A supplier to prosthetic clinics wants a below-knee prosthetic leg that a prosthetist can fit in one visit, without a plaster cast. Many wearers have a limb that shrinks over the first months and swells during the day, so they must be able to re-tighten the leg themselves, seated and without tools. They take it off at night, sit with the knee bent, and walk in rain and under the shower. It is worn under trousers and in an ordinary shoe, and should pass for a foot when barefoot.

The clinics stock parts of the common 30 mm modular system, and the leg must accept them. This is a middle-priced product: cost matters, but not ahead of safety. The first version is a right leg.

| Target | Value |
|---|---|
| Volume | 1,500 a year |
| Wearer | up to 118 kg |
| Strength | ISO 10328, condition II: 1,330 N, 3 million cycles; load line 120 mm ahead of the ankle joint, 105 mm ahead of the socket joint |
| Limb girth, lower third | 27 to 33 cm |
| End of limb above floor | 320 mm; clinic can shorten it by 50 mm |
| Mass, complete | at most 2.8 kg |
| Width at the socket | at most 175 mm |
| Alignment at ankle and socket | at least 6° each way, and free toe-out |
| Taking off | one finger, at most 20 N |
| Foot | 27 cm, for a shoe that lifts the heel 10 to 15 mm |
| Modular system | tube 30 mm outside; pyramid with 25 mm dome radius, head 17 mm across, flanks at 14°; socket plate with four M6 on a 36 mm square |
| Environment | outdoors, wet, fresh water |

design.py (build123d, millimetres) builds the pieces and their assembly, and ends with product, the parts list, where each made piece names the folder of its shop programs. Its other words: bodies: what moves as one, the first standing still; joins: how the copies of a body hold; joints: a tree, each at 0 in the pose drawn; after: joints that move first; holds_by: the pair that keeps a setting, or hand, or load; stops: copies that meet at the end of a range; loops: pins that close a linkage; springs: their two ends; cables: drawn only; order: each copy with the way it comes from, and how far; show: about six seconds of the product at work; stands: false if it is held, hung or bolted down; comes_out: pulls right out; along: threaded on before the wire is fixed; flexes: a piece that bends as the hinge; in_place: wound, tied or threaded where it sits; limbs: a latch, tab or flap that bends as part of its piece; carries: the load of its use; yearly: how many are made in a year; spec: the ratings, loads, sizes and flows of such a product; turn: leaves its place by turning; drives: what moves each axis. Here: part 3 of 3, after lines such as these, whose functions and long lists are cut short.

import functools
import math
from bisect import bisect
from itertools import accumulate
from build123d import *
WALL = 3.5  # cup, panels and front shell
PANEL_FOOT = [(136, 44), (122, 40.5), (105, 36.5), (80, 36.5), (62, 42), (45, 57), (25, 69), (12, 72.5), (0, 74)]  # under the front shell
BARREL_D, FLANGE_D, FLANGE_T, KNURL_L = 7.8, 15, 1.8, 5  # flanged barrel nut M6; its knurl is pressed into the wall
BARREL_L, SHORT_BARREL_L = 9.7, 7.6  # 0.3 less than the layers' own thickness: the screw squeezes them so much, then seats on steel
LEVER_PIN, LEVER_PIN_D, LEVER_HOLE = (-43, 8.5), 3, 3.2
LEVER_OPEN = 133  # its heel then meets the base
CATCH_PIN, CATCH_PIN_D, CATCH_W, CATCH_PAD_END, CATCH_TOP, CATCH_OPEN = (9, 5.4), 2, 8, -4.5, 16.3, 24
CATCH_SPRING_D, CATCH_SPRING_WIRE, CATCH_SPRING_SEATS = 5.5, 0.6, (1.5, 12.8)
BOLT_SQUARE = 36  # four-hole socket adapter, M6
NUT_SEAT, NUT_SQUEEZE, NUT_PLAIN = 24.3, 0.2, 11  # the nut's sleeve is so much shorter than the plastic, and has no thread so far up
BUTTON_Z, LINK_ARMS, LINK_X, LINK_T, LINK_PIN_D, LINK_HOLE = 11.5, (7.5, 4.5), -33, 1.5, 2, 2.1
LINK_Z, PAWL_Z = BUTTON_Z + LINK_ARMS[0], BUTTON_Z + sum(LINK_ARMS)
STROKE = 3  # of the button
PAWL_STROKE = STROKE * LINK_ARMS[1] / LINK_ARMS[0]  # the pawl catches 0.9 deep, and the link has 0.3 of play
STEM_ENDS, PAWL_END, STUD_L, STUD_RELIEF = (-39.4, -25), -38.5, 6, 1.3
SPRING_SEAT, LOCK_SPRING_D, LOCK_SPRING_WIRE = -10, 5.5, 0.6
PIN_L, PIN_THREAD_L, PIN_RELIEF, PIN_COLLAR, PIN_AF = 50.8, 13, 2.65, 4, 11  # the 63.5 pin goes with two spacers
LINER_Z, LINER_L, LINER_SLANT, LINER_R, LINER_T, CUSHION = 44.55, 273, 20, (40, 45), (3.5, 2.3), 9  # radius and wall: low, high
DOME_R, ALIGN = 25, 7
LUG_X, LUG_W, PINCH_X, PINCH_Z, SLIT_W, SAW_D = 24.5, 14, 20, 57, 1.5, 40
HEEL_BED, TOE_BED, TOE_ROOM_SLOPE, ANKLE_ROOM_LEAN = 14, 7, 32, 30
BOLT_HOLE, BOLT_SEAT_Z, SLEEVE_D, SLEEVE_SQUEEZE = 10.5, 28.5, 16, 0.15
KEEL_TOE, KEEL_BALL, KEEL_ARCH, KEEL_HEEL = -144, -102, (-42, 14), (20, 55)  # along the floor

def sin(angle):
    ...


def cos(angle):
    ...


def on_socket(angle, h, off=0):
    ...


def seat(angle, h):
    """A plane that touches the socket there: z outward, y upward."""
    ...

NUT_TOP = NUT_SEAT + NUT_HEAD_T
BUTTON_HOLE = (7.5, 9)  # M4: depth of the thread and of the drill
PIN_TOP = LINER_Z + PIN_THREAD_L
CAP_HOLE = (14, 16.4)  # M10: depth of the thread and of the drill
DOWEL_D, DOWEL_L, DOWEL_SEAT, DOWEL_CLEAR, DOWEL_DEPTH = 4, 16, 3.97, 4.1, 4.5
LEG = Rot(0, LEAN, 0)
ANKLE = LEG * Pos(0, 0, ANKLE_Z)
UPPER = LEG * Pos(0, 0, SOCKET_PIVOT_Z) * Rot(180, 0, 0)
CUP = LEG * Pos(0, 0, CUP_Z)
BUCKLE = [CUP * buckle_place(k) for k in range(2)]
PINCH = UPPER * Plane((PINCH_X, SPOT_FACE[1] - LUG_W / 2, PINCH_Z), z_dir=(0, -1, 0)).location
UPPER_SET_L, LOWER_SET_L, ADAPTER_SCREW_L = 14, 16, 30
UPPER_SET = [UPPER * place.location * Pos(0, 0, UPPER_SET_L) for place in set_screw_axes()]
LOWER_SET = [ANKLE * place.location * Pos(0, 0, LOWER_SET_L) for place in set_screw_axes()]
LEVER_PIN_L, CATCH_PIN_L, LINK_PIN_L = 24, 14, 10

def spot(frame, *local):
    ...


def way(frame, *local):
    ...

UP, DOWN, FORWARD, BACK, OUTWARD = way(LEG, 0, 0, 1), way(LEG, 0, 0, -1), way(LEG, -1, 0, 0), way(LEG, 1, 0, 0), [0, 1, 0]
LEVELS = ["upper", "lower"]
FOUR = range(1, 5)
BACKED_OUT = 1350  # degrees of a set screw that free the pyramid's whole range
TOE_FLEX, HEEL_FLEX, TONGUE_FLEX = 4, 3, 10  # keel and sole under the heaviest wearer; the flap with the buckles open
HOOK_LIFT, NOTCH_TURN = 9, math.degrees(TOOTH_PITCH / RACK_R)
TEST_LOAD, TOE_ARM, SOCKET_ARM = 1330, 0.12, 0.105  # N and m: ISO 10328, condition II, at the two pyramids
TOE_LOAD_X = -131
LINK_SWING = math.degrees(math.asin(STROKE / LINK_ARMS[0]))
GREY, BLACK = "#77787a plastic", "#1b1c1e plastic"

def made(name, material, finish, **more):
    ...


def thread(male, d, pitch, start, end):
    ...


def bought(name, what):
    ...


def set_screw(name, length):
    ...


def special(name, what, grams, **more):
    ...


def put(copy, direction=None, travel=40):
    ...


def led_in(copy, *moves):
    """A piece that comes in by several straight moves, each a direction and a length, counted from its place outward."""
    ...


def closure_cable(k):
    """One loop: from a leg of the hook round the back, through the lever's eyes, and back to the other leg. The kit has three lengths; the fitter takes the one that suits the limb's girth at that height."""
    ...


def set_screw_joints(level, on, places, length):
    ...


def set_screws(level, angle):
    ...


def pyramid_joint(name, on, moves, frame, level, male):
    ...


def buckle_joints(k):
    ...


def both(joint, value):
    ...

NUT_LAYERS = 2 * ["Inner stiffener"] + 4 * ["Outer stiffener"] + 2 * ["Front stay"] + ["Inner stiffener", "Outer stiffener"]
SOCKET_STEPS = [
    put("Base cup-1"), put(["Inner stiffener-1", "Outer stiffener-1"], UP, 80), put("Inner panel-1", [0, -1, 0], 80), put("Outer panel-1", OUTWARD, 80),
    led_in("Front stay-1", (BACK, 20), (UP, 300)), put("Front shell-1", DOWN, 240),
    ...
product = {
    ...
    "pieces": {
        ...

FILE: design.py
        **made("Outer insert", "foam", "#17191d rubber"),
        **made("Relief pad", "foam", "#17191d rubber"),
        **made("Bottom spacer", "foam", "#17191d rubber"),
        **made("Rack", "PA6", BLACK),
        **made("Cable hook", "stainless steel 304", "stainless steel"),
        **made("Buckle base", "PA6-GF30", BLACK),
        **made("Buckle lever", "PA6-GF30", BLACK),
        **made("Safety catch", "PA6-GF30", BLACK),
        **made("Catch spring", "stainless steel 304", "stainless steel"),
        **made("Cup washer", "stainless steel 303", "stainless steel"),
        **made("Lock body", "PA6-GF30", BLACK),
        **made("Lock dish", "PA6-GF30", BLACK),
        **made("Lock nut", "aluminium 7075-T6", "black anodised", **thread(False, 6, 1, (0, 0, NUT_TOP), (0, 0, NUT_PLAIN))),
        **made("Lock bush", "stainless steel 303", "stainless steel"),
        **made("Pawl", "stainless steel 420", "stainless steel"),
        **made("Button stem", "stainless steel 303", "stainless steel", **thread(True, 4, 0.7, (STEM_ENDS[0] - STUD_L, 0, 0), (STEM_ENDS[0] - STUD_RELIEF, 0, 0))),
        **made("Release button", "stainless steel 303", "stainless steel", **thread(False, 4, 0.7, (0, 0, 0), (0, 0, BUTTON_HOLE[0]))),
        **made("Lock link", "stainless spring steel 301", "stainless steel"),
        **made("Lock spring", "stainless steel 304", "stainless steel"),
        **made("Lock pin", "stainless steel 420", "stainless steel", **thread(True, 10, 1.5, (0, 0, PIN_TOP), (0, 0, LINER_Z + PIN_RELIEF))),
        **made("Liner cap", "aluminium 6061-T6", "aluminium", **thread(False, 10, 1.5, (0, 0, 0), (0, 0, CAP_HOLE[0]))),
        **made("Liner", "silicone", "#9aa0a6 rubber"),
        **made("Liner cover", "fabric", "#5b5f66 rubber"),
        **bought("Foot bolt, thread lock", "ISO4762 M10x40"),
        **special("Foot washer", "large washer ISO 7093 M10, stainless A2", 12),
        **bought("Foot dowel", f"ISO2338 {DOWEL_D}x{DOWEL_L}"),
        **set_screw("Lower set screw, thread lock", LOWER_SET_L),
        **set_screw("Upper set screw, thread lock", UPPER_SET_L),
        **bought("Pinch screw, thread lock", "ISO4762 M5x12"),
        **bought("Adapter screw, thread lock", f"ISO10642 M6x{ADAPTER_SCREW_L}"),
        **bought("Dish screw", "TAPPING 2.9x13"),
        **special("Link pin", f"grooved pin ISO 8745 {LINK_PIN_D} x {LINK_PIN_L}, stainless", 0.25),
        **special("Lever pin", f"grooved pin ISO 8742 {LEVER_PIN_D} x {LEVER_PIN_L}, stainless", 1.3),
        **special("Catch pin", f"grooved pin ISO 8745 {CATCH_PIN_D} x {CATCH_PIN_L}, stainless", 0.35),
        **bought("Wall screw, thread lock", "ISO7380 M6x10"),
        **bought("Flap washer", "ISO7089 M6"),
        **bought("Side screw, thread lock", "ISO10642 M6x14"),
        **special("Barrel nut", f"knurled press-in flanged barrel nut M6 x {BARREL_L + FLANGE_T:g}, stainless A2", 3.2, **thread(False, 6, 1, (0, 0, -FLANGE_T), (0, 0, BARREL_L))),
        **special("Short barrel nut", f"knurled press-in flanged barrel nut M6 x {SHORT_BARREL_L + FLANGE_T:g}, stainless A2", 3, **thread(False, 6, 1, (0, 0, -FLANGE_T), (0, 0, SHORT_BARREL_L))),
    },
    "bodies": {
        "foot": ["Foot shell-1", "Keel-1"],
        "ankle": ["Ankle block-1", "Foot pyramid-1", "Foot dowel-1", "Foot dowel-2", "Keel sleeve-1", "Foot washer-1", "Foot bolt, thread lock-1"],
        "pylon": ["Lower receiver-1", "Pylon-1"],
        "clamp": ["Tube clamp-1"],
        "pinch screw": ["Pinch screw, thread lock-1"],
        **{f"{level} set screw {k}": [f"{level.capitalize()} set screw, thread lock-{k}"] for level in LEVELS for k in FOUR},
        "socket": [f"{name}-{k + 1}" for name, count in {
            "Pyramid adapter": 1, "Adapter screw, thread lock": 4, "Base cup": 1, "Lock body": 1, "Lock dish": 1, "Lock bush": 1, "Lock nut": 4, "Dish screw": 3, "Link pin": 1, "Lock spring": 1, "Bottom spacer": 1,
            "Front shell": 1, "Inner panel": 1, "Outer panel": 1, "Inner stiffener": 1, "Outer stiffener": 1, "Front stay": 1, "Outer flap": 1, "Inner flap": 1, "Inner insert": 1, "Outer insert": 1, "Relief pad": 1,
            "Rack": 2, "Buckle base": 2, "Catch spring": 2, "Lever pin": 2, "Catch pin": 2, "Wall screw, thread lock": 11, "Flap washer": 3, "Cup washer": 2, "Side screw, thread lock": 2, "Barrel nut": 10, "Short barrel nut": 3}.items() for k in range(count)],
        "button": ["Button stem-1", "Release button-1"],
        "link": ["Lock link-1"],
        "pawl": ["Pawl-1"],
        "liner": ["Liner-1", "Liner cap-1", "Liner cover-1", "Lock pin-1"],
        **{f"{level} {body}": [f"{name}-{k + 1}"] for k, level in enumerate(LEVELS) for body, name in (("lever", "Buckle lever"), ("catch", "Safety catch"), ("hook", "Cable hook"))},
    },
    "joins": [
        ["Foot shell-1", "Keel-1", "snap"], ["Foot dowel-1", "Ankle block-1", "press"], ["Foot dowel-2", "Ankle block-1", "press"], ["Pylon-1", "Lower receiver-1", "glue"],
        ["Link pin-1", "Lock body-1", "press"], ["Liner-1", "Liner cap-1", "overmould"], ["Liner-1", "Liner cover-1", "overmould"], ["Bottom spacer-1", "Lock dish-1", "press"],
        ["Inner insert-1", "Outer insert-1", "glue"],
        # Insert and pad are held by hook-and-loop tape, and peel out for washing and to reach the nuts
        ["Inner insert-1", "Inner stiffener-1", "glue"], ["Outer insert-1", "Outer stiffener-1", "glue"], ["Relief pad-1", "Inner insert-1", "glue"],
        *([f"{pin}-{n}", f"Buckle base-{n}", "press"] for pin in ("Lever pin", "Catch pin") for n in (1, 2)),
        *([f"Barrel nut-{k + 1}", f"{layer}-1", "press"] for k, layer in enumerate(NUT_LAYERS)),
        *([f"Short barrel nut-{n}", "Outer panel-1", "press"] for n in (1, 2, 3)),
    ],
    "joints": [
        {"name": "foot flexure", "type": "hinge", "on": "foot", "moves": "ankle", "at": spot(LEG, 0, 0, BOLT_SEAT_Z + 10), "axis": OUTWARD, "range": [-TOE_FLEX, HEEL_FLEX], "flexes": "Keel-1"},
        pyramid_joint("ankle pyramid", "ankle", "pylon", ANKLE, "lower", "Foot pyramid-1"),
        *set_screw_joints("lower", "pylon", LOWER_SET, LOWER_SET_L),
        {"name": "toe-out", "type": "hinge", "on": "pylon", "moves": "clamp", "at": spot(UPPER, 0, 0, PINCH_Z), "axis": UP, "range": [-180, 180], "after": {"pinch screw": 360}, "holds_by": ["Tube clamp-1", "Pylon-1"]},
        {"name": "pinch screw", "type": "screw", "on": "clamp", "moves": "pinch screw", "at": spot(PINCH, 0, 0, 0), "axis": way(PINCH, 0, 0, 1), "pitch": 0.8, "range": [0, 5400], "comes_out": True},
        *set_screw_joints("upper", "clamp", UPPER_SET, UPPER_SET_L),
        pyramid_joint("socket pyramid", "clamp", "socket", UPPER, "upper", "Pyramid adapter-1"),
        {"name": "release", "type": "slide", "on": "socket", "moves": "button", "at": spot(CUP, LINK_X, 0, BUTTON_Z), "axis": BACK, "range": [0, STROKE]},
        {"name": "link", "type": "hinge", "on": "socket", "moves": "link", "at": spot(CUP, LINK_X, 0, LINK_Z), "axis": [0, -1, 0], "range": [0, LINK_SWING]},
        {"name": "pawl", "type": "slide", "on": "socket", "moves": "pawl", "at": spot(CUP, LINK_X, 0, PAWL_Z), "axis": FORWARD, "range": [0, PAWL_STROKE]},
        # Once in, the liner hangs on the pawl; only on its way in and out does the wearer hold it
        {"name": "liner", "type": "turn-slide", "on": "socket", "moves": "liner", "at": spot(CUP, 0, 0, PAWL_Z), "axis": UP, "range": {"slide": [0, 150], "turn": [-180, 180]}, "after": {"release": STROKE}, "comes_out": True, "holds_by": "hand"},
        *buckle_joints(0), *buckle_joints(1),
    ],
    "loops": [{"between": [body, "link"], "type": "slot", "at": spot(CUP, LINK_X, 0, z), "axis": OUTWARD, "along": UP} for body, z in (("button", BUTTON_Z), ("pawl", PAWL_Z))],
    "stops": [
        {"joint": "release", "at": STROKE, "between": ["Release button-1", "Lock body-1"]},
        {"joint": "pawl", "at": 0, "between": ["Pawl-1", "Lock bush-1"]},
        *({"joint": f"{level} {joint}", "at": at, "between": [f"{name}-{k + 1}", f"Buckle base-{k + 1}"]} for k, level in enumerate(LEVELS) for joint, name, ends in (("buckle", "Buckle lever", (0, LEVER_OPEN)), ("catch", "Safety catch", (0, CATCH_OPEN))) for at in ends),
    ],
    "limbs": [
        *({"name": f"{level} tongue", "of": "Outer flap-1", "box": [[0, -70, low], [80, 12, high]], "at": spot(CUP, *on_socket(190, (low + high) / 2)), "axis": way(CUP, *seat(190, (low + high) / 2).y_dir), "range": [0, TONGUE_FLEX]} for level, low, high in (("upper", 126, 200), ("lower", 70, 124))),
    ],
    "springs": [
        {"copy": "Lock spring-1", "from": ["button", spot(CUP, STEM_ENDS[1], 0, BUTTON_Z)], "to": ["socket", spot(CUP, SPRING_SEAT, 0, BUTTON_Z)]},
        *({"copy": f"Catch spring-{k + 1}", "from": ["socket", spot(BUCKLE[k], 0, 0, CATCH_SPRING_SEATS[0])], "to": [f"{level} catch", spot(BUCKLE[k], 0, 0, CATCH_SPRING_SEATS[1])]} for k, level in enumerate(LEVELS)),
    ],
    # The leg has no supply, drives or sensors. Its two cables are of coated stainless rope, and close the socket.
    "cables": [closure_cable(0), closure_cable(1)],
    "order": [
        put("Keel-1"), {"group": "block", "steps": [put("Ankle block-1"), put("Foot dowel-1", UP), put("Foot dowel-2", DOWN)]}, put("@block", UP), put("Foot pyramid-1", UP),
        put("Keel sleeve-1", DOWN), put("Foot washer-1", DOWN), put("Foot bolt, thread lock-1", DOWN, 70),
        {**led_in("Foot shell-1", ([-cos(18), 0, -sin(18)], 150)), "turn": {"at": [KEEL_TOE, 0, TOE_BED], "axis": [0, 1, 0], "angle": 17}},
        {"group": "pylon", "steps": [put("Lower receiver-1"), put("Pylon-1", UP)]}, put("@pylon", UP),
        *(put(f"Lower set screw, thread lock-{k}", way(place, 0, 0, 1), 25) for k, place in zip(FOUR, LOWER_SET)),
        put("Tube clamp-1", UP), put("Pinch screw, thread lock-1", OUTWARD, 25),
        {"group": "socket", "steps": SOCKET_STEPS}, put("@socket", UP),
        *(put(f"Upper set screw, thread lock-{k}", way(place, 0, 0, 1), 20) for k, place in zip(FOUR, UPPER_SET)),
        {"group": "liner", "steps": [put("Liner cap-1"), put("Liner cover-1", DOWN, 280), {"put": ["Liner-1"], "in_place": "poured"}, put("Lock pin-1", DOWN)]},
        put("@liner", UP, 380),
    ],
    "show": [
        {"move": both("catch", CATCH_OPEN), "seconds": 0.3},
        {"move": both("buckle", LEVER_OPEN), "seconds": 0.7},
        {"move": {**both("tongue", TONGUE_FLEX), **both("closure.slide", HOOK_LIFT), "release": STROKE}, "seconds": 0.3},
        {"move": {"liner.slide": 150, **both("closure.turn", 5 * NOTCH_TURN)}, "seconds": 0.8},
        {"move": {"liner.slide": 0, **both("closure.turn", 0)}, "seconds": 0.7},
        {"move": {**both("tongue", 0), **both("closure.slide", 0), "release": 0}, "seconds": 0.3},
        {"move": both("buckle", 0), "seconds": 0.6},
        {"move": {**both("catch", 0), **set_screws("upper", BACKED_OUT), **set_screws("lower", BACKED_OUT), "pinch screw": 360}, "seconds": 0.4},
        {"move": {"ankle pyramid.tilt": ALIGN, "socket pyramid.tilt": -ALIGN}, "seconds": 0.6},
        {"move": {"ankle pyramid.tilt": 0, "socket pyramid.tilt": 0, "ankle pyramid.lean": -ALIGN, "socket pyramid.lean": ALIGN}, "seconds": 0.6},
        {"move": {"ankle pyramid.lean": 0, "socket pyramid.lean": 0, "toe-out": 45}, "seconds": 0.6},
        {"move": {"toe-out": 0}, "seconds": 0.4},
        {"move": {**set_screws("upper", 0), **set_screws("lower", 0), "pinch screw": 0}, "seconds": 0.4},
        {"move": {"foot flexure": HEEL_FLEX}, "seconds": 0.3},
        {"move": {"foot flexure": -TOE_FLEX}, "seconds": 0.5},
        {"move": {"foot flexure": 0}, "seconds": 0.3},
    ],
    "drives": [],  # passive: every axis is moved by the wearer or set by hand
    "stands": False,  # it stands by itself when aligned upright, but in use and while it is aligned the wearer's limb holds it
    "carries": [{"on": ["Lock dish-1"], "newtons": 1160}],  # a wearer of 118 kg
    "spec": {
        "grams": 2300, "size": [None, None, 595], "mates": [["Pyramid adapter-1", f"holes {BOLT_SQUARE}"]], "use": "outdoor, wet",
        "loads": [
            {"joint": "ankle pyramid", "newton_metres": round(TEST_LOAD * TOE_ARM)}, {"joint": "socket pyramid", "newton_metres": round(TEST_LOAD * SOCKET_ARM)},
            {"on": "Keel-1", "newtons": TEST_LOAD, "way": UP, "at": [TOE_LOAD_X, 0, TOE_BED]},
            {"on": "Base cup-1", "newtons": TEST_LOAD, "way": DOWN, "at": spot(CUP, *on_socket(0, PANEL_FOOT[-1][1], -WALL / 2))},
        ],
    },
}
